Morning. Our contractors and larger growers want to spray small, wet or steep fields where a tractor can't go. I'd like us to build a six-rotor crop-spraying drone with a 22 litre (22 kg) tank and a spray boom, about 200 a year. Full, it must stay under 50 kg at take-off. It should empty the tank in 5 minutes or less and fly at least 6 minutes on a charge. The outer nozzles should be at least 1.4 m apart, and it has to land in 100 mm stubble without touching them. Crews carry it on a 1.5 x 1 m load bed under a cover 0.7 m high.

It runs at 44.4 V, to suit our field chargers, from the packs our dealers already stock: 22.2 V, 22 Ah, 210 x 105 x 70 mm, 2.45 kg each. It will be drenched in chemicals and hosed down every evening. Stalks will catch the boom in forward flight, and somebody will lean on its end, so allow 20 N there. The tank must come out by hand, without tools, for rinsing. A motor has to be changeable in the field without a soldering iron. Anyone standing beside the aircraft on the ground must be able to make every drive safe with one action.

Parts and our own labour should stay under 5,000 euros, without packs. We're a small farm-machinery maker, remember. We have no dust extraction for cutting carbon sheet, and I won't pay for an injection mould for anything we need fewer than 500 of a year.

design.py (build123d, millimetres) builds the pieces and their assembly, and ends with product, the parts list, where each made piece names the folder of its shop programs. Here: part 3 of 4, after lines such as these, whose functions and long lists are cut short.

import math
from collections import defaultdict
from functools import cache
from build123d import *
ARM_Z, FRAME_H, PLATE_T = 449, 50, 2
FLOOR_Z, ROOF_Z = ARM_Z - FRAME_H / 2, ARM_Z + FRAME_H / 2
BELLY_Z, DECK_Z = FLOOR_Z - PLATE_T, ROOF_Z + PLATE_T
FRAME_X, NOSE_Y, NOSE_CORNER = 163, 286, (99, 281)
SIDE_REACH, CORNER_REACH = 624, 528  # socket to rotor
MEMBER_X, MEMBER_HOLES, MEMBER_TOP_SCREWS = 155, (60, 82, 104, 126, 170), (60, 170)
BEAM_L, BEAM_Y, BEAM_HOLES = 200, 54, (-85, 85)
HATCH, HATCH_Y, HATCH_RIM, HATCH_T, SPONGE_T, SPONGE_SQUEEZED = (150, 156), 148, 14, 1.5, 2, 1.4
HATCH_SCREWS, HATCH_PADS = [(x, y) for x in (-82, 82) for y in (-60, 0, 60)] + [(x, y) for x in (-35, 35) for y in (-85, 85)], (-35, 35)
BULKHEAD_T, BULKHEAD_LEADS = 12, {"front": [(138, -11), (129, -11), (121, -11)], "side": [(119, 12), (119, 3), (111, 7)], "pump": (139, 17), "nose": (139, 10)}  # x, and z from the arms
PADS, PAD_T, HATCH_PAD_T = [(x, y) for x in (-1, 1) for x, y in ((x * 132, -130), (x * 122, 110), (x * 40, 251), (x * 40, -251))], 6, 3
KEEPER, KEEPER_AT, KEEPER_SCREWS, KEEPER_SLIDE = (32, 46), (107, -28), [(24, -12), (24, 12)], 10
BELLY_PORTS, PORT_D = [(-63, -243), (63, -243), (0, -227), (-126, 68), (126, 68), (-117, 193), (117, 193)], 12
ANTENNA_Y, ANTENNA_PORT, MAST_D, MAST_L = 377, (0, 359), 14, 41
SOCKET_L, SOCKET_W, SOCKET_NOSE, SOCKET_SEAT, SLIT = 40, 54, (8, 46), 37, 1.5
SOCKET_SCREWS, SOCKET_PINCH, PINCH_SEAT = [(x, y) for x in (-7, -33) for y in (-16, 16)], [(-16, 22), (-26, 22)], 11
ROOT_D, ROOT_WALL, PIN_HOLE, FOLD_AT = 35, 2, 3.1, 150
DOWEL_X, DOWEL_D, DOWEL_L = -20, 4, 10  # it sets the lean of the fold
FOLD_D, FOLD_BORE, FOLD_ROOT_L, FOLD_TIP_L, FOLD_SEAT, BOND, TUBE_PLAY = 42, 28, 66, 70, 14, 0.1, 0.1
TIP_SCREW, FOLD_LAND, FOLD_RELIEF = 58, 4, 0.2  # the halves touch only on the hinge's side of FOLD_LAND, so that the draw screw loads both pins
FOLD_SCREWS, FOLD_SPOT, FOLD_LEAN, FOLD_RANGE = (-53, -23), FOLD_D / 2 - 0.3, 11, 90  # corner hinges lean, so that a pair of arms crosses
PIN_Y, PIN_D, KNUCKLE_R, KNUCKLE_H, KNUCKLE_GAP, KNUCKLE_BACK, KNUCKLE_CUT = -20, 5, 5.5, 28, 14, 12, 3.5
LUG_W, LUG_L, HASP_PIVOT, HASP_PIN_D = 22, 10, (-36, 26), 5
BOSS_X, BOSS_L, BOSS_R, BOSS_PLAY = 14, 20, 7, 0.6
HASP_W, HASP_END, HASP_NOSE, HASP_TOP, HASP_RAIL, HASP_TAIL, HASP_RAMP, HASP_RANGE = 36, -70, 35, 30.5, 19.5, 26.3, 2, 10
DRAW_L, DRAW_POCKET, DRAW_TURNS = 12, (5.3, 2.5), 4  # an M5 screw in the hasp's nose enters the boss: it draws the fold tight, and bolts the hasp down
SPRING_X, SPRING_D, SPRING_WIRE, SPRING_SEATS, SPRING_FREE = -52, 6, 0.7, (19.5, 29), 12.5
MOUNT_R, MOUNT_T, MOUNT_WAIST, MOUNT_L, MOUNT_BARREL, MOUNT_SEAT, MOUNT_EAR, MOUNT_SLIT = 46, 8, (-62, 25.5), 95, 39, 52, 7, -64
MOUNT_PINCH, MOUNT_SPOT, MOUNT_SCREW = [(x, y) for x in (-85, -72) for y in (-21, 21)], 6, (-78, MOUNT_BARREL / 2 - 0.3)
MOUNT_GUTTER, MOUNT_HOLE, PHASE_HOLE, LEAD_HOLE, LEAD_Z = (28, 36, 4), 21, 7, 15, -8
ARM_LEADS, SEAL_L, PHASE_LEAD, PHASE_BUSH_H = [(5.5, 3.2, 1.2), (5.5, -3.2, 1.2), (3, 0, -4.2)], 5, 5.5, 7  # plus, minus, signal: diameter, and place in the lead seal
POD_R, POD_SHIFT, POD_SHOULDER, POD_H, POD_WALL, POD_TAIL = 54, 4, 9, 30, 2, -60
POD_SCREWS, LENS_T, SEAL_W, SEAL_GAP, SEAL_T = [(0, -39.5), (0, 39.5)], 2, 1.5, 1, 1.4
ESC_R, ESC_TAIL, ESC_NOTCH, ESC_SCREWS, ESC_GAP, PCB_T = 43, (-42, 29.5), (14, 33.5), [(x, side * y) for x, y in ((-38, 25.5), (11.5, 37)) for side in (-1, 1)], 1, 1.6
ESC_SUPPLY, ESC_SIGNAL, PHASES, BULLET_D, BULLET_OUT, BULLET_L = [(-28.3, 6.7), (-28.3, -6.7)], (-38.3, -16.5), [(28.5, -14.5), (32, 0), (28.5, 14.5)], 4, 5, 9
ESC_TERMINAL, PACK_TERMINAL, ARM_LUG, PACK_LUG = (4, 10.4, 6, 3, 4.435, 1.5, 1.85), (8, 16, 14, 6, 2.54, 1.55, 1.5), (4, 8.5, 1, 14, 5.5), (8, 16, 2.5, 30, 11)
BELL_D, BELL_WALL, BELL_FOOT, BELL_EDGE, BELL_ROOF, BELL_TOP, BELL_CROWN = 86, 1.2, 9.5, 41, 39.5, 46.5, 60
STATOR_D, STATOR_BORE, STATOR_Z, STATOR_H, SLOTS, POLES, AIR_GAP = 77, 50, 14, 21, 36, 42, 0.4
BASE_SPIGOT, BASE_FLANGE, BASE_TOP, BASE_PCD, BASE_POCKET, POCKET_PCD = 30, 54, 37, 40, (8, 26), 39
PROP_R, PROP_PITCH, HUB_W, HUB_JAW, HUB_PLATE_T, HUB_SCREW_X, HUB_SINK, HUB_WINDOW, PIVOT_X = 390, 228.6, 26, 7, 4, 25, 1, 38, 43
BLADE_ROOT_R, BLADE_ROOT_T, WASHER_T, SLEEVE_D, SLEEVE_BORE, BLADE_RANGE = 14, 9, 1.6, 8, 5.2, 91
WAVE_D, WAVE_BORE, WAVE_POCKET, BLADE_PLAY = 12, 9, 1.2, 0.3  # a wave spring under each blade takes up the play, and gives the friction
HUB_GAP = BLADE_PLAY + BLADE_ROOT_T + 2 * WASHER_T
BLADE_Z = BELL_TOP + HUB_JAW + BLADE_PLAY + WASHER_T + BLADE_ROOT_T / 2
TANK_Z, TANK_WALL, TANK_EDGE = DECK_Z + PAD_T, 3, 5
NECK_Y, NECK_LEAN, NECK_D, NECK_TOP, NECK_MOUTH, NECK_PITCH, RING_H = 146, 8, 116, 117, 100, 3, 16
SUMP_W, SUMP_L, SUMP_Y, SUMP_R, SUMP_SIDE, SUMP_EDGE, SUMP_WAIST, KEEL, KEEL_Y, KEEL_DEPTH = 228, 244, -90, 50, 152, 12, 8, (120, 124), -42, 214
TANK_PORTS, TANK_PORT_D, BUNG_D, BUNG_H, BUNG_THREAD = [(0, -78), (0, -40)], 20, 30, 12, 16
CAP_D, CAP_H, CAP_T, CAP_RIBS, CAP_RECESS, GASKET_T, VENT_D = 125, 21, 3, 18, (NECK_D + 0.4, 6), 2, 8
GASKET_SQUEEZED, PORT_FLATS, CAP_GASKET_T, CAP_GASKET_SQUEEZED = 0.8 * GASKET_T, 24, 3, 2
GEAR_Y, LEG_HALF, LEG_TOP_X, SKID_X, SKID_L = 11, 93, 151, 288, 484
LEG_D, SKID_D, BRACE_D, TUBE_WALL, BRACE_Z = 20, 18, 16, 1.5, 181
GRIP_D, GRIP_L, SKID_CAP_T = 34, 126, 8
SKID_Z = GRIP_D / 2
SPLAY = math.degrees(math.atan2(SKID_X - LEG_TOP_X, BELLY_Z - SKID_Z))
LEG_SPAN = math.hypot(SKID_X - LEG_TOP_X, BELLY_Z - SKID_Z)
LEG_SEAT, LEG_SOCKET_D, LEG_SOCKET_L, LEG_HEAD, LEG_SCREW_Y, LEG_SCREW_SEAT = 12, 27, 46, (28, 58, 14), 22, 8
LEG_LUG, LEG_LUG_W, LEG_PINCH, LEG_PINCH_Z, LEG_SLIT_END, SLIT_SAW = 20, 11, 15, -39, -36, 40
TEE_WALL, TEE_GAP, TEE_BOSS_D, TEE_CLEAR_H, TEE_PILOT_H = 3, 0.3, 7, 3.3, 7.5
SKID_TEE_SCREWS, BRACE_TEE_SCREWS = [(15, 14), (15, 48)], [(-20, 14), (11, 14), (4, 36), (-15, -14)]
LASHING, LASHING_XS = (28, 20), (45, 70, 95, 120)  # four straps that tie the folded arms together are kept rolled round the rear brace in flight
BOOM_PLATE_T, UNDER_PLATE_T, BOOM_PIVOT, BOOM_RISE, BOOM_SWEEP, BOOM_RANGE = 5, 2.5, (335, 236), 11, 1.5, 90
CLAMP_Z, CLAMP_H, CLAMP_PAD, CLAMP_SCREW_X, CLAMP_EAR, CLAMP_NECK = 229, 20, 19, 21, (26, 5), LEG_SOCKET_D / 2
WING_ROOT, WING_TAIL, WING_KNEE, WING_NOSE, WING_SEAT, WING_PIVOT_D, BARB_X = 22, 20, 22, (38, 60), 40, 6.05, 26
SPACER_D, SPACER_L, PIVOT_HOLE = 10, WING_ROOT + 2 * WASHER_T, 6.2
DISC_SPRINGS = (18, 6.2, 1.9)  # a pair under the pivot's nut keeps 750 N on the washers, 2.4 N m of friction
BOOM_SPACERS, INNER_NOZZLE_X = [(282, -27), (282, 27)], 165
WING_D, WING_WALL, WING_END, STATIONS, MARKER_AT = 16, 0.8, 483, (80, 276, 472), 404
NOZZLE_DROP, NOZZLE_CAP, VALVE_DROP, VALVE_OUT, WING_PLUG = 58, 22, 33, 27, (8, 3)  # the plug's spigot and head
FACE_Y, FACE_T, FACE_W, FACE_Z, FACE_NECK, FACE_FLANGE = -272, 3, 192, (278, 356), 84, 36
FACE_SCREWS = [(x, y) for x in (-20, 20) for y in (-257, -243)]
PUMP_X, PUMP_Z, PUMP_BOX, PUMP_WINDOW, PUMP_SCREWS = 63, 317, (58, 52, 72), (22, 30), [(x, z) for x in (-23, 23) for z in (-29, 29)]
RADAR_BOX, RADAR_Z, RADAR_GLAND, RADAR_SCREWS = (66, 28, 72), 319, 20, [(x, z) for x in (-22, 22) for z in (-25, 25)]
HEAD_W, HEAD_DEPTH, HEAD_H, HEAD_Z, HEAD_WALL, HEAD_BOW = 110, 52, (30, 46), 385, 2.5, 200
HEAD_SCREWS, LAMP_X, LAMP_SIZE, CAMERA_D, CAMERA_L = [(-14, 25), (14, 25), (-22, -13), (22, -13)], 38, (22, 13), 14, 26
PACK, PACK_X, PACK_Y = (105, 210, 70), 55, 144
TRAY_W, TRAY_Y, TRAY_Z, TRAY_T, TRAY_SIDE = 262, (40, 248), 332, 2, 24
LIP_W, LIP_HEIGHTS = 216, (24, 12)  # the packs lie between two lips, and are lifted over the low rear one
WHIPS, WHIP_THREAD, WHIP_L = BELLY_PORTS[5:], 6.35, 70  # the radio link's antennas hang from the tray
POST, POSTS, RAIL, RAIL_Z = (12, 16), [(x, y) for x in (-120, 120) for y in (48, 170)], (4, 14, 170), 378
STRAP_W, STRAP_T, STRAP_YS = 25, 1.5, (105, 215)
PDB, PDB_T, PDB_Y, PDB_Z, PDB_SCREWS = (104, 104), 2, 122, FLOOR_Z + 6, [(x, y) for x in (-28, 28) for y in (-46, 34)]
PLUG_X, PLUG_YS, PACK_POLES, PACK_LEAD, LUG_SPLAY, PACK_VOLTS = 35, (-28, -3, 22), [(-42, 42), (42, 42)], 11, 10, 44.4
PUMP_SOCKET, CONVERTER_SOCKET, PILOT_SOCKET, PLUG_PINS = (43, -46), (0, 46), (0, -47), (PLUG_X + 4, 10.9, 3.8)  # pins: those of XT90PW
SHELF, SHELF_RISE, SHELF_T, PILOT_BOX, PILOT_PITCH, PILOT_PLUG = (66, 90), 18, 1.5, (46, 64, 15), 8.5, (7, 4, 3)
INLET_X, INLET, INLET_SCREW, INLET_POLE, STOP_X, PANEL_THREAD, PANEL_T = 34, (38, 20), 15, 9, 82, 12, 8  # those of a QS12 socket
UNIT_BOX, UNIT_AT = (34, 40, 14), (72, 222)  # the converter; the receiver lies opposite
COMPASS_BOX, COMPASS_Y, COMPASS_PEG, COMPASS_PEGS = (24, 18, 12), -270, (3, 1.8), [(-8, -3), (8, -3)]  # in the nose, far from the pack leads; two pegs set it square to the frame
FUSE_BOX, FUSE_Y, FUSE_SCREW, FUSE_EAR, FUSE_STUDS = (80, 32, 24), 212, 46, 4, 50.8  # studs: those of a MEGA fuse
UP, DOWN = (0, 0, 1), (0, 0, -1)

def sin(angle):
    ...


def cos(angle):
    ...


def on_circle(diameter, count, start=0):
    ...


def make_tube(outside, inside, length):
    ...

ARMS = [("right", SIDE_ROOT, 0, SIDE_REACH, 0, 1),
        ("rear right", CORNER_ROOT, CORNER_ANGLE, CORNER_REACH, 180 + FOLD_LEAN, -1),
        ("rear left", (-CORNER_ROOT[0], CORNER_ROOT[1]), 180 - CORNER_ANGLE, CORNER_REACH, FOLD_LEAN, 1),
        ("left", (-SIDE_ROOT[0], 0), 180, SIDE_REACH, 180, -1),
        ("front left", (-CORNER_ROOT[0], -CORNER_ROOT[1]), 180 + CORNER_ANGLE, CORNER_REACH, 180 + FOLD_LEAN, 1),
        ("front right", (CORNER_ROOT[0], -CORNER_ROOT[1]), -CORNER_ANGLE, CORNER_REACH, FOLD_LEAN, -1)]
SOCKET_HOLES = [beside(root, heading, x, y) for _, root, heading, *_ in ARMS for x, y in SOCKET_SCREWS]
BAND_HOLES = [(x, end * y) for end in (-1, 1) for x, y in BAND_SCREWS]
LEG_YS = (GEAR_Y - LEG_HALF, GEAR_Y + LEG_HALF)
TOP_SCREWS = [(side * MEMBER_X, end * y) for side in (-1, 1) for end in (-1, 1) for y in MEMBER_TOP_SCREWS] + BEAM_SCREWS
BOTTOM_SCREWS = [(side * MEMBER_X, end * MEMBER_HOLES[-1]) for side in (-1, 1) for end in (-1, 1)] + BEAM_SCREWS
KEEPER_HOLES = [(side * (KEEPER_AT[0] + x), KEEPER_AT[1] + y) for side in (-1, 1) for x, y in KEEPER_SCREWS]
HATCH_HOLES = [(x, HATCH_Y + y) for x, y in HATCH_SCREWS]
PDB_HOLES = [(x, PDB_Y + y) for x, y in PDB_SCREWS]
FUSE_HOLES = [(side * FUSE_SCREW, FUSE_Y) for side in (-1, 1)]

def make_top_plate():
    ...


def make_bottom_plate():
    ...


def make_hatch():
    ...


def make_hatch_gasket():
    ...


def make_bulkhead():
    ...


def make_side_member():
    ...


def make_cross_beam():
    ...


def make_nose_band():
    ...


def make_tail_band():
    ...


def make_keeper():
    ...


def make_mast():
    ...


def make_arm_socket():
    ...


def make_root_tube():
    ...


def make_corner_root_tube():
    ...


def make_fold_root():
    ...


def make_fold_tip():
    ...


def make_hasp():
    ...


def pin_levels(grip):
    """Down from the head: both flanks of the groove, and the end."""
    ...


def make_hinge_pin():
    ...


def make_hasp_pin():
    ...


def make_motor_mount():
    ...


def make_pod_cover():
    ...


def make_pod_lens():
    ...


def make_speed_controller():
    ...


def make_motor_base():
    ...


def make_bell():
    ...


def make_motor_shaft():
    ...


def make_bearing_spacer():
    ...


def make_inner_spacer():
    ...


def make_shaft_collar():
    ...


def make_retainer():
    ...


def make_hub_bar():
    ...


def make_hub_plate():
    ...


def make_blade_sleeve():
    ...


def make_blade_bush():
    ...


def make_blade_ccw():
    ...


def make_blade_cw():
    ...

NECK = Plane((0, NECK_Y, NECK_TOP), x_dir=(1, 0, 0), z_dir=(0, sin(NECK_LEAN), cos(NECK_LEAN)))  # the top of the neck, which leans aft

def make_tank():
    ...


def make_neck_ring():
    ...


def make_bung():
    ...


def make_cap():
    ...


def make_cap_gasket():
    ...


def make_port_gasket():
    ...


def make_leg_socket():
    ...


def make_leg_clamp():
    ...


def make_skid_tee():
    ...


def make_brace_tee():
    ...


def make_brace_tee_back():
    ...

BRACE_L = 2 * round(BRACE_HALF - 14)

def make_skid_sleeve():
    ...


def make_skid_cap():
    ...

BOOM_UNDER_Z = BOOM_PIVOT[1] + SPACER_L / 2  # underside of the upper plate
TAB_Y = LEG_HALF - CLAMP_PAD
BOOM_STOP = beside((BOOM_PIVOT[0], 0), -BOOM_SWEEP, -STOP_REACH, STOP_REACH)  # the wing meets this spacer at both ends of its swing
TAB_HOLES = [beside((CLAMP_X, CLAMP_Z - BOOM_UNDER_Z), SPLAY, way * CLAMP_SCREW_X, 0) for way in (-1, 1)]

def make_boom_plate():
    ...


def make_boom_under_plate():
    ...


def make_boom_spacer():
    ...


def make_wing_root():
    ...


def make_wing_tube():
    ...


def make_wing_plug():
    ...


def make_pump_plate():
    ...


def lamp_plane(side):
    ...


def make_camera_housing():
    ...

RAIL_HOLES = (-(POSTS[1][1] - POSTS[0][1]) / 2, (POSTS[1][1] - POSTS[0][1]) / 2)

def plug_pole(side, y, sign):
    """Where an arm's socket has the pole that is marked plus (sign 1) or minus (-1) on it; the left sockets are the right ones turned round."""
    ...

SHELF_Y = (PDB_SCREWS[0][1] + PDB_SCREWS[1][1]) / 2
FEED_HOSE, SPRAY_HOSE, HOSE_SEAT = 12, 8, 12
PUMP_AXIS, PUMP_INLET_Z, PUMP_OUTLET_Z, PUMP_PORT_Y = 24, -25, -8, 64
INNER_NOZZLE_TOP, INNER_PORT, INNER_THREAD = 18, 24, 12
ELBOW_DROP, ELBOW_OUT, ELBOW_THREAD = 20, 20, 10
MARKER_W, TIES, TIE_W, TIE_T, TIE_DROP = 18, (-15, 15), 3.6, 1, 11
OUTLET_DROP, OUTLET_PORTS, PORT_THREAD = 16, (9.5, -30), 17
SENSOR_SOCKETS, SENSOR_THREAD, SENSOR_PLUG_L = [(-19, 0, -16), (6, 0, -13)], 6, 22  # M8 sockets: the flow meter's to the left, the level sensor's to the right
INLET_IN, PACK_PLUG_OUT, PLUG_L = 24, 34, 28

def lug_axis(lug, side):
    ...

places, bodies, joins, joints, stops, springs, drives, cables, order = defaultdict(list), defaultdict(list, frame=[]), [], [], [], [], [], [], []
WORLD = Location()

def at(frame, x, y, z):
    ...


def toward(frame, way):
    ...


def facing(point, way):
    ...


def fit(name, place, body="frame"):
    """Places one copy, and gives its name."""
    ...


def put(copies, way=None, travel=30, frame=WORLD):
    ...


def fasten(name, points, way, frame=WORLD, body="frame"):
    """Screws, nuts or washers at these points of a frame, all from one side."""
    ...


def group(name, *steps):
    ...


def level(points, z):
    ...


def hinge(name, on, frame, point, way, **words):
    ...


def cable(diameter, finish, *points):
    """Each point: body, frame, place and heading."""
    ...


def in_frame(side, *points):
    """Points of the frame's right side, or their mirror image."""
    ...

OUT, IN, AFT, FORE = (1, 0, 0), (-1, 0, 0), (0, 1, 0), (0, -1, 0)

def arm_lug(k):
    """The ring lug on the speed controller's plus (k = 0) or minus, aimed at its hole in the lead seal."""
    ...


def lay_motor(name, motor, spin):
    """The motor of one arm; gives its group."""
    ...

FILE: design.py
def lay_pod(name, motor, spin):
    """Mount, motor, speed controller and pod of one arm; gives the steps, and the mount. The controller plugs on to the motor, and comes off without a soldering iron."""
    arm, front, face = f"{name} arm", "Front pod" if "front" in name else "Pod", -ESC_GAP - PCB_T
    mount, gland = fit("Motor mount", motor, arm), fit("Lead seal", motor * Pos(-MOUNT_SEAT, 0, LEAD_Z), arm)
    bushes, plugs = ([fit(piece, motor * Pos(x, y, 0), arm) for x, y in PHASES] for piece in ("Phase bush", "Phase plug"))
    board, pad = fit("Speed controller", motor * Pos(0, 0, -ESC_GAP) * Rot(180, 0, 0), arm), fit("Thermal pad", motor, arm)
    sockets = [fit("Phase socket", motor * facing((x, y, -ESC_GAP), DOWN), arm) for x, y in PHASES]
    terminals = [fit("Arm terminal", motor * Pos(x, y, face) * Rot(180, 0, 0), arm) for x, y in ESC_SUPPLY]
    lugs = [fit("Arm lug", motor * arm_lug(k), arm) for k in (0, 1)]
    cover, lens, seal = (fit(piece, motor, arm) for piece in (f"{front} cover", f"{front} lens", "Pod seal"))
    joins.extend([[pad, board, "glue"], [lens, cover, "glue"], [seal, cover, "glue"], *([copy, mount, "press"] for copy in (gland, *bushes)),
                  *([copy, board, "solder"] for copy in sockets + terminals), *([plug, socket, "press"] for plug, socket in zip(plugs, sockets))])
    for (x, y), colour in zip(PHASES, ("yellow", "blue", "orange")):
        cable(PHASE_LEAD, f"{colour} rubber", (arm, motor, (x, y, STATOR_Z - 4), DOWN), (arm, motor, (x, y, PHASE_BUSH_H - 3), DOWN))
    controller = group(f"{name} controller", put(board), put(sockets + terminals, DOWN), put(pad, UP))
    pod = group(f"{name} pod", put(cover), put(lens, DOWN, 40), {"put": [seal], "in_place": "poured"})
    return [put(mount), put(gland, IN, 50, motor), put(bushes, UP, 12), put(plugs, UP, 20), put(lay_motor(name, motor, spin), UP, 20),
            fasten("Countersunk screw M4x16", level(on_circle(BASE_PCD, 4, 45), 0), DOWN, motor, arm), put(controller, DOWN), fasten("Button screw M3x6", level(ESC_SCREWS, face), DOWN, motor, arm),
            put(lugs, DOWN), fasten("Button screw M4x6", level(ESC_SUPPLY, face - ESC_TERMINAL[2] - ARM_LUG[2]), DOWN, motor, arm),
            put(pod, DOWN, 40), fasten("Cap screw M3x8", level(POD_SCREWS, -POD_WALL - LENS_T), DOWN, motor, arm)], mount


def lay_propeller(name, motor, spin):
    rotor, hub = f"{name} rotor", motor * Rot(0, 0, 90)
    jaw, plate_z = BELL_TOP + HUB_JAW, BELL_TOP + HUB_JAW + HUB_GAP
    pivots = [hub * Rot(0, 0, turn) * Pos(PIVOT_X, 0, 0) for turn in (0, 180)]
    bar = fit("Hub bar", hub * Pos(0, 0, BELL_TOP), rotor)
    sleeves = [fit("Blade sleeve", pivot * Pos(0, 0, jaw - WAVE_POCKET), rotor) for pivot in pivots]
    waves = [fit("Wave spring", pivot * Pos(0, 0, jaw - WAVE_POCKET), rotor) for pivot in pivots]
    under, over = ([fit("Nylon washer M8", pivot * Pos(0, 0, z), rotor) for pivot in pivots] for z in (jaw + BLADE_PLAY, plate_z - WASHER_T))
    blades, bushes = ([fit(piece, pivot * Pos(0, 0, BLADE_Z), f"{name} blade {k}") for k, pivot in enumerate(pivots, 1)] for piece in ("Blade CCW" if spin > 0 else "Blade CW", "Blade bush"))
    joins.extend([copy, bush, "overmould"] for copy, bush in zip(blades, bushes))
    for k, (pivot, copy, washer) in enumerate(zip(pivots, blades, under), 1):
        hinge(f"{name} blade {k}", rotor, pivot, (0, 0, BLADE_Z), UP, range=[-BLADE_RANGE, BLADE_RANGE], holds_by=[washer, copy])  # the wave spring presses them
        stops.extend({"joint": f"{name} blade {k}", "at": end, "between": [copy, bar]} for end in (-BLADE_RANGE, BLADE_RANGE))
    top, moulded = plate_z + HUB_PLATE_T, [group(copy.lower(), put(bush), put(copy, UP)) for copy, bush in zip(blades, bushes)]
    propeller = group(f"{name} propeller", put(bar), put(sleeves, UP), put(waves, UP), put(under, UP), *(put(made, UP) for made in moulded), put(over, UP), put(fit("Hub plate", hub * Pos(0, 0, plate_z), rotor), UP),
                      fasten("Countersunk screw M5x25", [(-PIVOT_X, 0, top), (PIVOT_X, 0, top)], UP, hub, rotor))
    return [put(propeller, UP), fasten("Cap screw M5x30", [(x, 0, top - HUB_SINK) for x in (-HUB_SCREW_X, HUB_SCREW_X)], UP, hub, rotor)]


def lay_pin(name, grip, middle):
    """A pin from above, and its clip."""
    head = middle * Pos(0, 0, grip / 2)
    pin, clip = fit(name, head), fit("E-clip", head * Pos(0, 0, pin_levels(grip)[1] + 0.025))
    joins.append([clip, pin, "snap"])
    return put(pin, UP, 45, head), put(clip, IN, 12, head)


def folded_blades(name):
    return {f"{name} blade 1": 90, f"{name} blade 2": -90}

def unlocked(name):
    return {f"{name} draw screw": 360 * DRAW_TURNS, f"{name} hasp": HASP_RANGE, **folded_blades(name)}


def lay_arm(name, root, heading, reach, roll, spin):
    """One arm, from its socket to its blades; gives the steps for the root, the arm and the propeller."""
    socket, corner = Pos(*root, ARM_Z) * Rot(0, 0, heading), reach == CORNER_REACH
    fold, motor, arm = socket * Pos(FOLD_AT, 0, 0) * Rot(roll, 0, 0), socket * Pos(reach, 0, 0), f"{name} arm"
    block, stub, half = fit("Arm socket", socket), fit("Corner root tube" if corner else "Root tube", fold), fit("Fold root", fold)
    dowel = fit("Dowel", socket * Pos(DOWEL_X, 0, FRAME_H / 2 - DOWEL_L))
    root_group = group(f"{name} root", put(stub), put(half, OUT, 60, fold), fasten("Button screw M3x5", [(x, -FOLD_SPOT, 0) for x in FOLD_SCREWS], FORE, fold),
                       put(block, IN, 45, socket), put(dowel, UP), fasten("Cap screw M4x20", level(SOCKET_PINCH, PINCH_SEAT), UP, socket))
    steps, mount = lay_pod(name, motor, spin)
    tube, tip = fit("Arm tube" if corner else "Long arm tube", fold, arm), fit("Fold tip", fold, arm)
    arm_group = group(arm, *steps, put(tube, IN, 50, motor), fasten("Button screw M3x5", [(MOUNT_SCREW[0], 0, MOUNT_SCREW[1])], UP, motor, arm),
                      fasten("Cap screw M3x12", level(MOUNT_PINCH, MOUNT_SPOT), UP, motor, arm), put(tip, IN, 65, fold), fasten("Button screw M3x6", [(TIP_SCREW, -FOLD_SPOT, 0)], FORE, fold, arm))
    head_up, hasp = Rot(180 * (roll > 90), 0, 0), fit("Hasp", fold, f"{name} hasp")
    spring = fit("Hasp spring", fold * facing((SPRING_X, SPRING_SEATS[0], 0), AFT))
    draw_at = (BOSS_X + BOSS_L / 2 - DRAW_POCKET[1] + DRAW_L, HASP_PIVOT[1], 0)
    draw = fasten("Draw screw", [draw_at], OUT, fold, f"{name} draw screw")
    joins.extend([[stub, block, "clamp"], [dowel, block, "press"], [stub, half, "glue"], [tube, tip, "glue"], [tube, mount, "clamp"]])
    springs.append({"copy": spring, "from": ["frame", at(fold, SPRING_X, SPRING_SEATS[0], 0)], "to": [f"{name} hasp", at(fold, SPRING_X, SPRING_SEATS[1], 0)]})
    first = unlocked(name) | ({} if corner else {**unlocked(f"front {name}"), f"front {name} fold": FOLD_RANGE})  # the front arm makes room first
    hinge(f"{name} hasp", "frame", fold, (*HASP_PIVOT, 0), UP, range=[0, HASP_RANGE], after={f"{name} draw screw": 360 * DRAW_TURNS})
    hinge(f"{name} draw screw", f"{name} hasp", fold, draw_at, OUT, type="screw", pitch=0.8, range=[0, 360 * DRAW_TURNS])
    hinge(f"{name} fold", "frame", fold, (0, PIN_Y, 0), DOWN, moves=arm, range=[0, FOLD_RANGE], after=first, holds_by=[hasp, tip])  # folded, a transport strap keeps it
    stops.extend([*({"joint": f"{name} fold", "at": end, "between": [tip, half]} for end in (0, FOLD_RANGE)), *({"joint": f"{name} hasp", "at": end, "between": [hasp, half]} for end in (0, HASP_RANGE)),
                  {"joint": f"{name} draw screw", "at": 0, "between": [*draw["put"], tip]}])
    lay_arm_leads(name, root, reach, socket, motor)
    return (put(root_group, UP, 60),
            [put(arm_group, OUT, 30, fold), *lay_pin("Hinge pin", KNUCKLE_H, fold * Pos(0, PIN_Y, 0) * head_up), put(spring, AFT, 15, fold), put(hasp, AFT, 20, fold),
             *lay_pin("Hasp pin", HASP_W, fold * Pos(*HASP_PIVOT, 0) * head_up), draw],
            lay_propeller(name, motor, spin))


PLUG_Z, PILOT_Z = PDB_Z + PDB_T + 5.5, PDB_Z + PDB_T + SHELF_RISE + SHELF_T
PILOT_Y, PILOT_PORT_Z, COIL_R, SLEEVING = PDB_Y + SHELF_Y, PILOT_Z + PILOT_BOX[2] / 2, 9.5, 13


def pilot_side(k):
    """Where a lead leaves the flight controller's k-th side plug."""
    return (PILOT_BOX[0] / 2 + PILOT_PLUG[2], PILOT_Y + k * PILOT_PITCH, PILOT_PORT_Z), OUT


def through_bulkhead(x, z):
    return [((x, y, ARM_Z + z), FORE) for y in (BEAM_Y, BEAM_Y - BULKHEAD_T)]


def lay_arm_leads(name, root, reach, socket, motor):
    """Plus, minus and signal, from the rear bay through socket, fold and tube to the speed controller; two turns in the tube are the slack for the fold."""
    side, row, arm = math.copysign(1, root[0]), 1 + (root[1] > 0) - (root[1] < 0), f"{name} arm"
    for k, ((diameter, seal_y, seal_z), finish, lift) in enumerate(zip(ARM_LEADS, ("red rubber", "black rubber", "grey rubber"), (3.6, -2, -6.4))):
        start = ((PLUG_X + PLUG_L, PDB_Y + plug_pole(side, PLUG_YS[row], 1 - 2 * k)[1], PLUG_Z), OUT) if k < 2 else pilot_side(row)
        lane, low = BULKHEAD_LEADS["front"][k]
        way = ([*through_bulkhead(lane, low), ((lane, -90, ARM_Z + low), FORE), ((121, -172, ARM_Z + lift), FORE)], through_bulkhead(*BULKHEAD_LEADS["side"][k]), [])[row]
        first, step = FOLD_AT + 80, (reach - MOUNT_L - FOLD_AT - 95) / 8
        coil = [(arm, socket, (first + n * step, COIL_R * sin(turn), COIL_R * cos(turn)), (step, COIL_R * cos(turn) * math.pi / 2, -COIL_R * sin(turn) * math.pi / 2))
                for n in range(9) for turn in [90 * n + (80, 280, 180)[k]]]
        end = ([(arm, motor * arm_lug(k), (ARM_LUG[3], 0, lug_axis(ARM_LUG, -1)), IN)] if k < 2 else
               [(arm, motor, (ESC_SIGNAL[0], ESC_SIGNAL[1] / 2, -19), FORE), (arm, motor, (*ESC_SIGNAL, -ESC_GAP - PCB_T - 4.2), UP)])
        cable(diameter, finish, *in_frame(side, start, *way), ("frame", socket, (-SOCKET_L + 6, 0, lift), OUT), ("frame", socket, (FOLD_AT - 60, 0, lift), OUT),
              (arm, socket, (FOLD_AT + 15, 0, lift), OUT), *coil, *((arm, motor, (x - MOUNT_SEAT, seal_y, LEAD_Z + seal_z), OUT) for x in (0, SEAL_L)), *end)
    cable(SLEEVING, "black fabric", ("frame", socket, (FOLD_AT - 60, 0, 0), OUT), (arm, socket, (FOLD_AT + 15, 0, 0), OUT), (arm, socket, (FOLD_AT + 45, 0, 0), OUT))  # braided sleeving keeps them off the fold's edges


def pack_lug(side):
    return Pos(side * PACK_POLES[1][0], PDB_Y + PACK_POLES[1][1], PDB_Z + PDB_T + PACK_TERMINAL[2]) * Rot(0, 0, 90 - side * LUG_SPLAY)


def lay_frame(roots):
    """The frame without its top plate; gives the pack sockets, and the steps."""
    bottom = fit("Bottom plate", Pos(0, 0, BELLY_Z))
    nuts, standoffs = fasten("Clinch nut M4", level(KEEPER_HOLES + FACE_SCREWS, FLOOR_Z), UP), [fit("Standoff", Pos(x, y, BELLY_Z)) for x, y in PDB_HOLES]
    fuse_nuts = fasten("Clinch nut M4", level(FUSE_HOLES, BELLY_Z), DOWN)
    joins.extend([copy, bottom, "press"] for copy in nuts["put"] + fuse_nuts["put"] + standoffs)
    members = []
    for side in (1, -1):
        fore, aft = (fit("Side member", Rot(0, 0, 90 - 90 * side) * Pos(FRAME_X, 0, ARM_Z) * Rot(90 - 90 * side * end, 0, 0)) for end in (-1, 1))
        wall = fit("Bulkhead", Plane((0, BEAM_Y - BULKHEAD_T * (side < 0), ARM_Z), x_dir=(side, 0, 0), z_dir=(0, -side, 0)).location)
        joins.append([wall, aft, "glue"])
        members += [put(fore, UP, 60), put(group(aft.lower(), put(aft), put(wall, (-side, 0, 0), 20)), UP, 60)]
    beam = fit("Cross beam", Pos(0, BEAM_Y, ARM_Z) * Rot(0, 0, 90))
    board_z, shelf_z = PDB_Z + PDB_T, PDB_Z + PDB_T + SHELF_RISE
    board, shelf = fit("Power board", Pos(0, PDB_Y, PDB_Z)), fit("Shelf", Pos(0, PDB_Y, shelf_z))
    plugs = [fit("Arm plug", Pos(side * (PLUG_X + PLUG_L / 2), PDB_Y + y, board_z)) for side in (-1, 1) for y in PLUG_YS]
    terminals, lugs = [fit("Pack terminal", Pos(x, PDB_Y + y, board_z)) for x, y in PACK_POLES], [fit("Pack lug", pack_lug(side)) for side in (-1, 1)]
    pilot, converter, receiver = fit("Flight controller", Pos(0, PILOT_Y, PILOT_Z)), fit("Converter", Pos(*UNIT_AT, FLOOR_Z)), fit("Receiver", Pos(-UNIT_AT[0], UNIT_AT[1], FLOOR_Z))
    compass, tail = fit("Compass", Pos(0, COMPASS_Y, FLOOR_Z)), fit("Tail band", Pos(0, 0, FLOOR_Z))
    grommets = [fit("Grommet", Pos(x, y, BELLY_Z)) for x, y in BELLY_PORTS]
    panel = lambda x, y=NOSE_Y: Pos(x, y, ARM_Z) * Rot(-90, 0, 0)
    inlets, status = [fit("Pack socket", panel(side * INLET_X)) for side in (-1, 1)], fit("Status lamp", panel(0))
    tail_group = group("tail", put(tail), put(inlets, AFT), fasten("Tapping screw", [(side * INLET_X, NOSE_Y + 2, ARM_Z + z) for side in (-1, 1) for z in (-INLET_SCREW, INLET_SCREW)], AFT),
                       put(status, AFT), fasten("Panel nut", [(0, NOSE_Y - PANEL_T, ARM_Z)], FORE), put(fit("Stop switch", panel(STOP_X, NOSE_Y - 3)), AFT, 40), fasten("Panel nut", [(STOP_X, NOSE_Y - 12, ARM_Z)], FORE))
    board_group = group("power board", put(board), put(terminals, UP), put(plugs, UP))
    joins.extend([terminal, board, "press"] for terminal in terminals)
    joins.extend([plug, board, "solder"] for plug in plugs)  # only its socket is soldered, and the plug pulls out; they are drawn as one block
    joins.extend([[pilot, shelf, "glue"], [converter, bottom, "glue"], [receiver, bottom, "glue"], [compass, bottom, "glue"]])  # each on damping foam tape, which peels off
    posts = [fit("Tray post", Pos(x, y, TRAY_Z + TRAY_T)) for x, y in POSTS]
    return inlets, [
        put(bottom), nuts, fuse_nuts, put(standoffs, DOWN), put(grommets, DOWN, 10), put(posts, DOWN), fasten("Button screw M4x10", level(POSTS, FLOOR_Z), UP), *roots, fasten("Button screw M4x8", level(SOCKET_HOLES, BELLY_Z), DOWN),
        *members, put(beam, UP, 60), fasten("Button screw M5x8", level(BOTTOM_SCREWS, BELLY_Z), DOWN),
        put(fit("Nose band", Pos(0, 0, FLOOR_Z) * Rot(0, 0, 180)), UP, 60), put(tail_group, UP, 60), fasten("Tapping screw", level(BAND_HOLES, BELLY_Z), DOWN),
        put(board_group, UP, 60), fasten("Shelf spacer", level(PDB_HOLES, board_z), UP), put(shelf, UP), fasten("Cap screw M3x25", level(PDB_HOLES, PILOT_Z), UP), put([pilot, converter, receiver, compass], UP, 60),
        put(fit("Fuse holder", Pos(0, FUSE_Y, FLOOR_Z)), UP, 60), fasten("Button screw M4x8", level(FUSE_HOLES, FLOOR_Z + FUSE_EAR), UP),
        put(lugs, UP), fasten("Button screw M8x12", [(x, PDB_Y + y, board_z + PACK_TERMINAL[2] + PACK_LUG[2]) for x, y in PACK_POLES], UP)]


def lay_deck():
    """Top plate, antenna and hatch, which go on when all leads are laid; gives the tank's pads, and the steps."""
    top, nuts, trim = fit("Top plate", Pos(0, 0, ROOF_Z)), fasten("Clinch nut M3", level(HATCH_HOLES, ROOF_Z), DOWN), fit("Edge trim", Pos(0, 0, ROOF_Z))
    lid_z = DECK_Z + SPONGE_SQUEEZED
    gasket, hatch = fit("Hatch gasket", Pos(0, HATCH_Y, DECK_Z)), fit("Hatch", Pos(0, HATCH_Y, lid_z))
    pads, hatch_pads = [fit("Tank pad", facing((x, y, DECK_Z), DOWN)) for x, y in PADS], [fit("Hatch pad", facing((x, HATCH_Y, lid_z + HATCH_T), DOWN)) for x in HATCH_PADS]
    joins.extend([*([nut, top, "press"] for nut in nuts["put"]), *([copy, top, "glue"] for copy in (trim, gasket, *pads)), *([pad, hatch, "glue"] for pad in hatch_pads)])
    return pads, [
        put(group("top", put(top), nuts, {"put": [trim], "in_place": "wound"}), UP), fasten("Button screw M4x8", level(SOCKET_HOLES, DECK_Z), UP), fasten("Button screw M5x8", level(TOP_SCREWS, DECK_Z), UP),
        fasten("Tapping screw", level(BAND_HOLES, DECK_Z), UP), put(pads, UP), put(fit("Grommet", Pos(*ANTENNA_PORT, ROOF_Z)), UP, 10),
        put(fit("Mast", Pos(0, ANTENNA_Y, DECK_Z)), UP), fasten("Button screw M5x8", [(0, ANTENNA_Y, ROOF_Z)], DOWN), put(fit("Antenna", Pos(0, ANTENNA_Y, DECK_Z + MAST_L)), UP),
        put(gasket, UP), put(hatch, UP), fasten("Button screw M3x8", level(HATCH_HOLES, lid_z + HATCH_T), UP), put(hatch_pads, UP)]


def lay_gear():
    """Legs with their sockets and clamps, then braces and skids; gives the steps."""
    steps, shells, brace_drop, clamp_drop = [], [], (BELLY_Z - BRACE_Z) / cos(SPLAY), (BELLY_Z - CLAMP_Z) / cos(SPLAY)
    braces = {y: fit("Brace", Pos(0, y, BRACE_Z)) for y in LEG_YS}
    for side in (1, -1):
        skid, soles = fit("Skid", facing((side * SKID_X, GEAR_Y - SKID_L / 2, SKID_Z), AFT)), []
        for y in LEG_YS:
            top = Pos(side * LEG_TOP_X, y, BELLY_Z) * Rot(0, 0, 90 + 90 * side)
            leg = top * Rot(0, SPLAY, 0)  # z up the leg, +x inboard
            socket, tube = fit("Leg socket", leg), fit("Leg", leg * facing((0, 0, -LEG_SEAT), DOWN))
            collar = Pos(0, 0, -clamp_drop) * Rot(0, 0, math.copysign(90, side * (GEAR_Y - y)))
            clamp = fit("Leg clamp", leg * collar)
            pinch_at = lambda z: [(LEG_PINCH + 1, LEG_LUG_W / 2 - 1, z)]
            made = group(f"leg {len(places['Leg'])}", put(tube), put(socket, UP, 45, leg), fasten("Cap screw M3x10", pinch_at(LEG_PINCH_Z), AFT, leg),
                         put(clamp, DOWN, 260, leg), fasten("Cap screw M3x10", pinch_at(0), AFT, leg * collar))
            steps += [put(made, DOWN), fasten("Cap screw M5x16", [(LEG_TOP_X - MEMBER_X, dy, -LEG_SCREW_SEAT) for dy in (-LEG_SCREW_Y, LEG_SCREW_Y)], DOWN, top)]
            tee = leg * Plane((0, 0, -brace_drop), x_dir=DOWN, z_dir=FORE).location
            front, back = fit("Brace tee", tee), fit("Brace tee back", tee * Rot(180, 0, 0))
            shells.append((put(back, DOWN, 30, tee), [put(front, UP, 30, tee), fasten("Tapping screw", level(BRACE_TEE_SCREWS, TEE_CLEAR_H), UP, tee)]))
            foot = leg * Plane((0, 0, -LEG_SPAN), x_dir=AFT, z_dir=OUT).location
            halves = [foot, foot * Rot(0, 180, 0)]
            shoes = [fit("Skid tee", half) for half in halves]
            soles.append((put(shoes[0], UP, 30, foot), [put(shoes[1], DOWN, 30, foot), *(fasten("Tapping screw", level(SKID_TEE_SCREWS, TEE_CLEAR_H), UP, half) for half in halves)]))
            joins.extend([[tube, socket, "clamp"], [tube, clamp, "clamp"], *([shell, held, "clamp"] for shell in (front, back) for held in (tube, braces[y])), *([shoe, held, "clamp"] for shoe in shoes for held in (tube, skid))])
        steps += [soles[0][0], soles[1][0], put(skid, IN, 40, leg), *soles[0][1], *soles[1][1]]
        for way in (FORE, AFT):
            end = facing((side * SKID_X, GEAR_Y + way[1] * SKID_L / 2, SKID_Z), way)
            sleeve, cap = fit("Skid sleeve", end * Pos(0, 0, -GRIP_L)), fit("Skid cap", end)
            joins.extend([[sleeve, skid, "glue"], [cap, skid, "glue"]])
            steps += [put(sleeve, way, GRIP_L + 10), put(cap, way)]
    straps = [fit("Transport strap", facing((x, LEG_YS[1], BRACE_Z), OUT)) for x in LASHING_XS]
    joins.extend([strap, braces[LEG_YS[1]], "tie"] for strap in straps)
    rear = group("rear brace", put(braces[LEG_YS[1]]), put(straps, OUT, BRACE_L / 2))
    return steps + [put(braces[LEG_YS[0]], DOWN, 30), put(rear, DOWN, 30), *(step for first, rest in shells for step in (first, *rest))]


def lay_nozzle(name, place, body):
    nozzle = fit(name, place, body)
    return nozzle, group(f"nozzle {len(places['Nozzle cap']) + 1}", put(nozzle), put(fit("Nozzle cap", place * Pos(0, 0, -NOZZLE_DROP), body), DOWN, 15, place),
                         put(fit("Valve cap", place * facing((VALVE_OUT, 0, -VALVE_DROP), OUT), body), OUT, 15, place))


def lay_boom(side):
    name, half = ("left", "right")[side > 0] + " wing", Pos(0, GEAR_Y, 0) * Rot(0, 0, 90 - 90 * side)
    pivot = half * Pos(BOOM_PIVOT[0], 0, BOOM_PIVOT[1]) * Rot(0, 0, -side * BOOM_SWEEP)
    wing, low, top = pivot * Rot(0, -BOOM_RISE, 0), BOOM_UNDER_Z - SPACER_L, BOOM_UNDER_Z + BOOM_PLATE_T
    root, tube, plug = fit("Wing root", pivot, name), fit("Wing tube", wing, name), fit("Wing plug", wing * facing((WING_END, 0, 0), OUT), name)
    nozzles = [lay_nozzle("Nozzle body", wing * Pos(x, 0, 0), name) for x in STATIONS]
    marker = [fit(piece, wing * Pos(MARKER_AT, 0, 0), name) for piece in ("Marker lamp", "Marker lens")]
    ties = [fit("Cable tie", wing * Pos(MARKER_AT + x, 0, 0), name) for x in TIES]
    slide = lambda what, x: put(what, OUT, WING_END + 40 - x, wing)
    wing_group = group(name, put(root), put(tube, OUT, 30, wing), slide(nozzles[0][1], STATIONS[0]),
                       slide(nozzles[1][1], STATIONS[1]), slide(nozzles[2][1], STATIONS[2]), put(plug, OUT, 20, wing), put(marker, DOWN, 30, wing), {"put": ties, "in_place": "tied"})
    joins.extend([[tube, root, "glue"], [plug, tube, "glue"], [*marker, "glue"], *([tie, held, "tie"] for tie in ties for held in (marker[0], tube)), *([nozzle, tube, "clamp"] for nozzle, _ in nozzles)])
    posts = BOOM_SPACERS + [(BOOM_STOP[0], side * BOOM_STOP[1])]
    spacers = [fit("Boom spacer", half * Pos(x, y, low)) for x, y in posts + [(INNER_NOZZLE_X, 0)]]
    washers = [fit("Nylon washer M6", half * Pos(BOOM_PIVOT[0], 0, z)) for z in (BOOM_UNDER_Z - WASHER_T, low)]
    inner_z = low - INNER_NOZZLE_TOP
    _, inner = lay_nozzle("Inner nozzle body", half * Pos(INNER_NOZZLE_X, 0, inner_z), "frame")
    hinge(name, "frame", pivot, (0, 0, 0), (0, 0, side), range=[0, BOOM_RANGE], holds_by=[washers[0], root])  # the disc springs press them
    stops.extend({"joint": name, "at": end, "between": [root, spacers[2]]} for end in (0, BOOM_RANGE))
    elbow = (BARB_X - ELBOW_OUT, 0, -WING_ROOT / 2 - ELBOW_DROP)
    cable(SPRAY_HOSE, "black plastic", *in_frame(side, ((INNER_NOZZLE_X + INNER_PORT - HOSE_SEAT, GEAR_Y, inner_z), OUT), ((INNER_NOZZLE_X + INNER_PORT + 4, GEAR_Y, inner_z), OUT), ((255, GEAR_Y + 12, inner_z + 7), OUT)),
          (name, pivot, elbow, OUT), (name, pivot, (elbow[0] + HOSE_SEAT, *elbow[1:]), OUT))
    along = [(STATIONS[0], 9.6, -12), (STATIONS[0] + 30, 6.6, -6.6), (STATIONS[1] - 30, 6.6, -6.6), (STATIONS[1], 9.6, -12), (STATIONS[1] + 30, 5.5, -7.8), (MARKER_AT - 32, 0, -13)]  # the marker's lead
    cable(2, "black rubber", *in_frame(side, pilot_side(-3), ((*BELLY_PORTS[4], BELLY_Z), DOWN), ((168, LEG_YS[1] - 19, 372), (0.34, 0.1, -1)), ((204, LEG_YS[1] - 17, 270), (0.4, -0.3, -1)),
                                       ((250, GEAR_Y + 35, top + 1.5), (1, -0.4, 0)), ((300, GEAR_Y + 13, top + 6), OUT)),
          (name, wing, (40, side * 5, 15), (1, side * 0.5, -0.4)), (name, wing, (58, side * 13, 0), (1, 0, -1)), *((name, wing, (x, side * y, z), OUT) for x, y, z in along))
    return [put(fit("Boom plate", half * Pos(0, 0, BOOM_UNDER_Z)), OUT, 120, half),
            *(fasten("Button screw M4x10", [(x, way * (TAB_Y + CLAMP_EAR[1]), BOOM_UNDER_Z + z) for x, z in TAB_HOLES], (0, way, 0), half) for way in (-1, 1)),
            put(spacers + washers[:1], DOWN), put(wing_group, DOWN), put(washers[1], DOWN), put(fit("Boom under plate", half * Pos(0, 0, low - UNDER_PLATE_T)), DOWN),
            fasten("Button screw M5x40", level(posts, top), UP, half), fasten("Lock nut M5", level(posts, low - UNDER_PLATE_T), DOWN, half),
            fasten("Button screw M6x45", [(BOOM_PIVOT[0], 0, top)], UP, half), fasten("Disc springs", [(BOOM_PIVOT[0], 0, low - UNDER_PLATE_T)], DOWN, half),
            fasten("Lock nut M6", [(BOOM_PIVOT[0], 0, low - UNDER_PLATE_T - DISC_SPRINGS[2])], DOWN, half),
            put(fit("Hose elbow", pivot * Pos(BARB_X, 0, -WING_ROOT / 2), name), DOWN, 15), put(inner, DOWN), fasten("Button screw M5x40", [(INNER_NOZZLE_X, 0, top)], UP, half)]


def lay_nose():
    back, head = FACE_Y + FACE_T, Pos(0, FACE_Y, HEAD_Z)
    housing, camera = fit("Camera housing", head), fit("Camera", head * facing((0, -HEAD_DEPTH - 1, 0), FORE))
    lamps = [fit("Head lamp", head * lamp_plane(side).location * Pos(0, 0, -5)) for side in (-1, 1)]
    joins.extend([copy, housing, "glue"] for copy in (camera, *lamps))
    head_group = group("head", put(housing), put(camera, FORE, 40), *(put(lamp, UP, 15, lamp_plane(side).location) for lamp, side in zip(lamps, (-1, 1))))
    steps = [put(fit("Pump plate", WORLD)), put(fit("Nose grommet", facing((0, FACE_Y, HEAD_Z), AFT)), AFT, 10), put(head_group, FORE), fasten("Tapping screw", [(x, back, HEAD_Z + z) for x, z in HEAD_SCREWS], AFT),
             put(fit("Radar", Pos(0, FACE_Y, RADAR_Z)), FORE), fasten("Button screw M3x10", [(x, back, RADAR_Z + z) for x, z in RADAR_SCREWS], AFT)]
    for side, name in ((-1, "left pump"), (1, "right pump")):
        pump = Pos(side * PUMP_X, back, PUMP_Z)
        case, crank = fit("Pump", pump), fit("Pump crank", pump * Pos(0, PUMP_AXIS, 0), name)
        hinge(name, "frame", pump, (0, PUMP_AXIS, 0), UP)
        drives.append({"joint": name, "by": [case, crank], "rated": 0.15, "peak": 0.4, "speed": 4320 * 6})
        steps += [put([case, crank], AFT), fasten("Button screw M4x12", [(x, -FACE_T, z) for x, z in PUMP_SCREWS], FORE, pump)]
    return [put(group("nose", *steps), DOWN), fasten("Button screw M4x8", level(FACE_SCREWS, BELLY_Z - FACE_T), DOWN)]


KEEL_Z = TANK_Z - KEEL_DEPTH
PORT_Z = KEEL_Z - BUNG_H - GASKET_SQUEEZED
MOUTH, CAP_Z = Pos(0, 0, TANK_Z) * NECK.location, RING_H + CAP_GASKET_SQUEEZED + CAP_T - CAP_H


def sensor_plug(side):
    """On the flow meter (side -1) or the level sensor."""
    return Pos(*TANK_PORTS[side > 0], PORT_Z) * facing(SENSOR_SOCKETS[side > 0], (side, 0, 0))


def lay_keeper(side):
    name, place = ("left", "right")[side > 0] + " keeper", Pos(side * KEEPER_AT[0], KEEPER_AT[1], BELLY_Z - PLATE_T) * Rot(0, 0, 90 - 90 * side)
    keeper, screws = fit("Keeper", place, name), fasten("Thumb screw", level(KEEPER_SCREWS, 0), DOWN, place)
    hinge(name, "frame", place, (0, 0, 0), OUT, type="slide", range=[0, KEEPER_SLIDE], holds_by=[screws["put"][0], keeper])
    stops.extend({"joint": name, "at": end, "between": [keeper, screws["put"][0]]} for end in (0, KEEPER_SLIDE))
    return put(keeper) | {"path": [[side * KEEPER_SLIDE, 0, 0], [0, 0, -40]]}, screws


def lay_tank(pads):
    tank, bungs = fit("Tank", Pos(0, 0, TANK_Z)), [fit("Bung", facing((x, y, KEEL_Z), DOWN)) for x, y in TANK_PORTS]
    ring = fit("Neck ring", MOUTH)
    cap, gasket, vent = (fit(piece, MOUTH * Pos(0, 0, CAP_Z + z), "cap") for piece, z in (("Cap", 0), ("Cap gasket", CAP_H - CAP_T - CAP_GASKET_T), ("Vent", CAP_H)))
    joins.extend([*([boss, tank, "weld"] for boss in (ring, *bungs)), [vent, cap, "press"], [gasket, cap, "press"], *([tank, pad, "rests"] for pad in pads)])
    joints.append({"name": "cap", "type": "screw", "on": "frame", "moves": "cap", "at": at(MOUTH, 0, 0, CAP_Z), "axis": toward(MOUTH, UP), "pitch": NECK_PITCH, "range": [0, 1440], "comes_out": True})
    fittings = [group(piece.lower(), put(fit(piece, Pos(x, y, PORT_Z))), put(fit("Port gasket", Pos(x, y, PORT_Z)), UP, 60)) for piece, (x, y) in zip(("Outlet", "Level sensor"), TANK_PORTS)]
    tank_group = group("tank", put(tank), put(ring, UP, 30, MOUTH), put(bungs, DOWN), *(put(fitting, DOWN, 60) for fitting in fittings))
    return [put(tank_group, UP, 270), *lay_keeper(-1), *lay_keeper(1), *(put(fit("Sensor plug", sensor_plug(side)), (side, 0, 0), 10) for side in (-1, 1)),
            put(group("cap", put(cap), put(gasket, DOWN, 30, MOUTH), put(vent, UP, 30, MOUTH)), UP, 30, MOUTH)]


def lay_batteries(inlets):
    tray, floor = fit("Battery tray", Pos(0, 0, TRAY_Z)), TRAY_Z + TRAY_T
    steps, middle = [put(tray, DOWN), fasten("Button screw M4x10", level(POSTS, TRAY_Z), DOWN)], (POSTS[0][1] + POSTS[1][1]) / 2
    for side in (-1, 1):
        rail = Pos(side * (POSTS[2][0] + POST[0] / 2), middle, RAIL_Z) * Rot(0, 0, 90 - 90 * side)
        steps += [put(fit("Tray rail", rail), OUT, 8, rail), fasten("Button screw M4x10", [(RAIL[0], y, 0) for y in RAIL_HOLES], OUT, rail)]
    steps += [put([fit("Link antenna", Pos(x, y, TRAY_Z)) for x, y in WHIPS], DOWN), fasten("Antenna nut", level(WHIPS, floor), UP)]
    last = []
    for side, inlet in zip((-1, 1), inlets):
        pack, straps = fit("Battery pack", Pos(side * PACK_X, PACK_Y, floor)), [fit("Battery strap", Pos(side * PACK_X, y, floor)) for y in STRAP_YS]
        plug = fit("Pack plug", places["Pack socket"][side > 0])
        joins.extend([strap, held, "tie"] for strap in straps for held in (pack, tray))
        joins.append([plug, inlet, "press"])  # its contact springs hold it, and a hand pulls it out
        last += [put(pack) | {"path": [[0, 0, LIP_HEIGHTS[1] - TRAY_T + 1], [0, PACK[1] + 20, 0]]}, {"put": straps, "in_place": "tied"}, put(plug, AFT)]
    return steps, last

def lay_harness():
    """Pack leads, hoses, and the leads of pumps, sensors, antennas and lamps."""
    socket = lambda place, height=7: (place[0], PDB_Y + place[1], PDB_Z + PDB_T + height)
    channel = lambda x, z: [*through_bulkhead(x, z), ((x, -100, ARM_Z + z), FORE), ((120, -185, ARM_Z + z), (-0.5, -1, 0)), ((97, -214, ARM_Z + z), (-1, -0.7, 0))]
    rear = lambda k: ((k * PILOT_PITCH, PILOT_Y + PILOT_BOX[1] / 2 + PILOT_PLUG[2], PILOT_PORT_Z), AFT)
    unit = lambda x, z=7: (UNIT_AT[0] + x, UNIT_AT[1] - UNIT_BOX[1] / 2, FLOOR_Z + z)
    compass = lambda x: (x, COMPASS_Y + COMPASS_BOX[1] / 2, FLOOR_Z + 8)
    camera_y, plug_y, pack_z = FACE_Y - HEAD_DEPTH - 1 + CAMERA_L, NOSE_Y + PACK_PLUG_OUT, TRAY_Z + 40
    pump_y, outlet_y, inner_z = FACE_Y + FACE_T + PUMP_PORT_Y, TANK_PORTS[0][1] + OUTLET_PORTS[1], BOOM_UNDER_Z - SPACER_L - INNER_NOZZLE_TOP
    for side in (-1, 1):
        # The inner poles meet in the fuse, the outer ones go to the power board.
        for pole, end in ((-1, *in_frame(side, ((FUSE_STUDS / 2, FUSE_Y + FUSE_BOX[1] / 2, FLOOR_Z + 18), (0, -1, -0.35)))), (1, ("frame", pack_lug(side), (PACK_LUG[3], 0, lug_axis(PACK_LUG, 1)), IN))):
            finish, x, pack_x = ("black rubber", "red rubber")[pole * side > 0], INLET_X + INLET_POLE * pole, PACK_X + INLET_POLE * pole
            cable(PACK_LEAD, finish, *in_frame(side, ((x, plug_y, ARM_Z), AFT), (((x + pack_x) / 2, plug_y + (ARM_Z - pack_z) / 2, (ARM_Z + pack_z) / 2), (0.25, 0, -1)),
                                               ((pack_x, plug_y, pack_z), FORE), ((pack_x, PACK_Y + PACK[1] / 2, pack_z), FORE)))
            cable(PACK_LEAD, finish, *in_frame(side, ((x, NOSE_Y - INLET_IN, ARM_Z), FORE)), end)
        cable(FEED_HOSE, "clear", *in_frame(side, *(((OUTLET_PORTS[0], outlet_y + seat, PORT_Z - OUTLET_DROP), FORE) for seat in (HOSE_SEAT, 0)),
                                            *(((PUMP_X, pump_y - seat, PUMP_Z + PUMP_INLET_Z), FORE) for seat in (0, HOSE_SEAT))))
        cable(SPRAY_HOSE, "black plastic", *in_frame(side, *(((PUMP_X, pump_y - seat, PUMP_Z + PUMP_OUTLET_Z), AFT) for seat in (HOSE_SEAT, 0)), ((80, -160, 284), (0.15, 1, -0.6)), ((86, -50, 242), (0.1, 1, -0.4)),
                                                     *(((INNER_NOZZLE_X - INNER_PORT + seat, GEAR_Y, inner_z), OUT) for seat in (0, HOSE_SEAT))))
        cable(4.5, "black rubber", *in_frame(side, (socket(PUMP_SOCKET), (1, 0, 1.5)), ((105, 78, ROOF_Z - 8), OUT), *channel(*BULKHEAD_LEADS["pump"]),
                                             ((*BELLY_PORTS[1], BELLY_Z + 8), DOWN), ((*BELLY_PORTS[1], PUMP_Z + PUMP_BOX[2] / 2 + 36), DOWN)))
        end_y, end_z = (camera_y, HEAD_Z) if side > 0 else (FACE_Y + 7, RADAR_Z + RADAR_GLAND)  # camera and head lamps on the right, compass and then radar on the left
        forward = [pilot_side(-1), *channel(*BULKHEAD_LEADS["nose"]), ((40, -226, ARM_Z), IN)]
        onward = [((1.7, BELLY_PORTS[2][1], BELLY_Z), DOWN), ((2, -238, end_z + 14), (0, -0.5, -1)), ((0, FACE_Y + 10, end_z), FORE), ((0, end_y, end_z), FORE)]
        for lead in [forward + onward] if side > 0 else [forward + [(compass(8), FORE)], [(compass(0), AFT), ((1, -241, FLOOR_Z + 12), AFT), *onward]]:
            cable(3, "black rubber", *in_frame(side, *lead))
        lamp = Pos(0, FACE_Y, HEAD_Z) * lamp_plane(side).location
        cable(2, "black rubber", *in_frame(side, ((4, camera_y, HEAD_Z), (0.5, 1, 0)), ((22, camera_y + 8, HEAD_Z), OUT)), ("frame", lamp, (0, 0, -5), UP))
        cable(2.5, "black rubber", ("frame", sensor_plug(side), (0, 0, SENSOR_PLUG_L), UP),
              *in_frame(side, ((62, -12, 246), (0.4, 1, 0.2)), ((88, 24, 290), (0.3, 0.25, 1)), ((100, 28, 335), UP), ((100, 32, 398), (0, 0.3, 1)), ((105, 52, 411), (0.3, 1, 0)),
                        ((116, 67, 410), (1, 0.3, 0)), ((*BELLY_PORTS[4], FLOOR_Z), UP), (pilot_side(-2)[0], IN)))
        across = [((-50, 186, FLOOR_Z + 4), OUT), ((40, 186, FLOOR_Z + 4), OUT)] * (side > 0)  # coaxial leads from the receiver
        cable(2.5, "black rubber", *in_frame(-1, (unit(-10 * side), FORE)), *in_frame(side, *across, ((100, 188, FLOOR_Z + 11), OUT), ((*WHIPS[1], FLOOR_Z), DOWN), ((*WHIPS[1], TRAY_Z + 9), DOWN)))
        cable(3, ("black rubber", "red rubber")[side > 0], *in_frame(side, rear(2), ((48, 175, PILOT_PORT_Z + 4), (1, 0.4, 0)), (unit(0, 11), AFT)))  # to the receiver, and from the converter
    cable(3, "black rubber", *in_frame(1, rear(0), ((0, NOSE_Y, ROOF_Z - 11), AFT), ((0, ANTENNA_PORT[1] - 14, ROOF_Z - 11), AFT), ((*ANTENNA_PORT, DECK_Z), UP), ((*ANTENNA_PORT, DECK_Z + MAST_L), UP)))
    cable(2.5, "black rubber", *in_frame(1, rear(-1), ((0, NOSE_Y - 16, ARM_Z), AFT)))
    cable(3, "red rubber", *in_frame(1, (socket(CONVERTER_SOCKET), (0, 1, 1)), ((16, 184, FLOOR_Z + 16), (1, 0.2, -0.4)), ((48, 189, FLOOR_Z + 9), OUT), (unit(-10), AFT)))
    cable(2.5, "grey rubber", *in_frame(1, ((0, PILOT_Y - PILOT_BOX[1] / 2 - PILOT_PLUG[2], PILOT_PORT_Z), FORE), ((0, BEAM_Y + 6, PILOT_Z - 3), DOWN), (socket(PILOT_SOCKET, 5), (0, 1, -0.4))))
    cable(3, "red rubber", *in_frame(1, rear(1), ((40, 192, PILOT_PORT_Z + 6), (0.6, 1, 0)), ((STOP_X, NOSE_Y - 29, ARM_Z), AFT)))


def lay_out():
    roots, arms, propellers = zip(*(lay_arm(*arm) for arm in ARMS))
    inlets, frame = lay_frame(roots)
    pads, deck = lay_deck()
    tray, packs = lay_batteries(inlets)
    steps = [*frame, *sum(arms, []), *tray, *lay_gear(), *lay_boom(-1), *lay_boom(1), *lay_nose(), *deck, *lay_tank(pads), *sum(propellers, []), *packs]
    order.extend(steps)
    lay_harness()


CORNER_TUBE_L, SIDE_TUBE_L = (reach - FOLD_AT - FOLD_SEAT - MOUNT_SEAT for reach in (CORNER_REACH, SIDE_REACH))
LEG_L = round(LEG_SPAN - LEG_SEAT - SKID_D / 2 - 0.5)


def copies(name, piece):
    return [place * piece for place in places[name]]


# ---------------------------------------------------------------- words of the parts list
ALUMINIUM, STEEL = "aluminium 6061-T6", "stainless steel"
DARK, SLATE, GREY, NYLON, GREEN = "#2b2f34 anodised aluminium", "#3f444b anodised aluminium", "#60646b anodised aluminium", "#26292d plastic", "#2fa53c plastic"
STATOR = "frameless outrunner stator 77 x 21, 36 slots, 44.4 V 3552 W, 100 rpm/V"
PUMP = "brushless pump motor 48 V 70 W with diaphragm head, 3 L/min, 6 bar, push-in ports"
MARKER = "LED marker lamp 12 V 1 W, red"


def made(folder, material, finish, **words):
    return {"folder": folder, "material": material, "finish": finish, **words}


def bought(name, finish, grams, **words):
    return {"bought": name, "finish": finish, "grams": grams, **words}


def screw(name):
    return {"bought": name, "finish": "blackened stainless steel"}


def carbon_tube(diameter, wall, length, drilled=False):
    return bought(f"3K carbon fibre tube {diameter} x {wall} x {length}" + ", cross-drilled" * drilled, "#262a30 plastic", round(math.pi * (diameter - wall) * wall * length * 1.55e-3), material="carbon fibre")


def thread(male, diameter, pitch, start, end):
    return {"male": male, "d": diameter, "pitch": pitch, "from": list(start), "to": list(end)}


def terminal_thread(terminal, pitch):
    return thread(False, terminal[0], pitch, (0, 0, terminal[2]), (0, 0, 0.3))


def sensor_thread(side):
    x, y, z = SENSOR_SOCKETS[side > 0]
    return thread(True, 8, 1, (x, y, z), (x + side * SENSOR_THREAD, y, z))


NOZZLE_THREADS = [thread(True, 14, 1.5, (0, 0, -NOZZLE_DROP), (0, 0, -NOZZLE_DROP - 8)), thread(True, 12, 1.5, (VALVE_OUT, 0, -VALVE_DROP), (VALVE_OUT + 7, 0, -VALVE_DROP))]

if __name__ == "__main__":
    lay_out()
    assembly = Compound(children=[
        *copies("Bottom plate", make_bottom_plate()),  # Bottom plate
        *copies("Top plate", make_top_plate()),  # Top plate
        *copies("Hatch", make_hatch()),  # Hatch
        *copies("Hatch gasket", make_hatch_gasket()),  # Hatch gasket
        *copies("Bulkhead", make_bulkhead()),  # Bulkhead
        *copies("Side member", make_side_member()),  # Side member
        *copies("Cross beam", make_cross_beam()),  # Cross beam
        *copies("Nose band", make_nose_band()),  # Nose band
        *copies("Tail band", make_tail_band()),  # Tail band
        *copies("Keeper", make_keeper()),  # Keeper
        *copies("Mast", make_mast()),  # Mast
        *copies("Arm socket", make_arm_socket()),  # Arm socket
        *copies("Root tube", make_root_tube()),  # Root tube
        *copies("Corner root tube", make_corner_root_tube()),  # Corner root tube
        *copies("Fold root", make_fold_root()),  # Fold root
        *copies("Fold tip", make_fold_tip()),  # Fold tip
        *copies("Hasp", make_hasp()),  # Hasp
        *copies("Hinge pin", make_hinge_pin()),  # Hinge pin
        *copies("Hasp pin", make_hasp_pin()),  # Hasp pin
        *copies("Hasp spring", make_tube(SPRING_D, SPRING_D - 2 * SPRING_WIRE, SPRING_SEATS[1] - SPRING_SEATS[0])),  # Hasp spring
        *copies("Motor mount", make_motor_mount()),  # Motor mount
        *copies("Pod cover", make_pod_cover()),  # Pod cover
        *copies("Front pod cover", make_pod_cover()),  # Front pod cover
        *copies("Pod lens", make_pod_lens()),  # Pod lens
        *copies("Front pod lens", make_pod_lens()),  # Front pod lens
        *copies("Speed controller", make_speed_controller()),  # Speed controller
        *copies("Motor base", make_motor_base()),  # Motor base
        *copies("Bell", make_bell()),  # Bell
        *copies("Motor shaft", make_motor_shaft()),  # Motor shaft
        *copies("Bearing spacer", make_bearing_spacer()),  # Bearing spacer
        *copies("Inner spacer", make_inner_spacer()),  # Inner spacer
        *copies("Shaft collar", make_shaft_collar()),  # Shaft collar
        *copies("Retainer", make_retainer()),  # Retainer
        *copies("Hub bar", make_hub_bar()),  # Hub bar
        *copies("Hub plate", make_hub_plate()),  # Hub plate
        *copies("Blade sleeve", make_blade_sleeve()),  # Blade sleeve
        *copies("Blade bush", make_blade_bush()),  # Blade bush
        *copies("Blade CCW", make_blade_ccw()),  # Blade CCW
        *copies("Blade CW", make_blade_cw()),  # Blade CW
        *copies("Tank", make_tank()),  # Tank
        *copies("Neck ring", make_neck_ring()),  # Neck ring
        *copies("Bung", make_bung()),  # Bung
        *copies("Cap", make_cap()),  # Cap
        *copies("Cap gasket", make_cap_gasket()),  # Cap gasket
        *copies("Port gasket", make_port_gasket()),  # Port gasket
        *copies("Leg socket", make_leg_socket()),  # Leg socket
        *copies("Leg clamp", make_leg_clamp()),  # Leg clamp
        *copies("Skid tee", make_skid_tee()),  # Skid tee
        *copies("Brace tee", make_brace_tee()),  # Brace tee
        *copies("Brace tee back", make_brace_tee_back()),  # Brace tee back
        *copies("Skid sleeve", make_skid_sleeve()),  # Skid sleeve
        *copies("Skid cap", make_skid_cap()),  # Skid cap
        *copies("Boom plate", make_boom_plate()),  # Boom plate
        *copies("Boom under plate", make_boom_under_plate()),  # Boom under plate
        *copies("Boom spacer", make_boom_spacer()),  # Boom spacer
        *copies("Wing root", make_wing_root()),  # Wing root
        *copies("Wing tube", make_wing_tube()),  # Wing tube
        *copies("Wing plug", make_wing_plug()),  # Wing plug
        *copies("Pump plate", make_pump_plate()),  # Pump plate
        *copies("Camera housing", make_camera_housing()),  # Camera housing
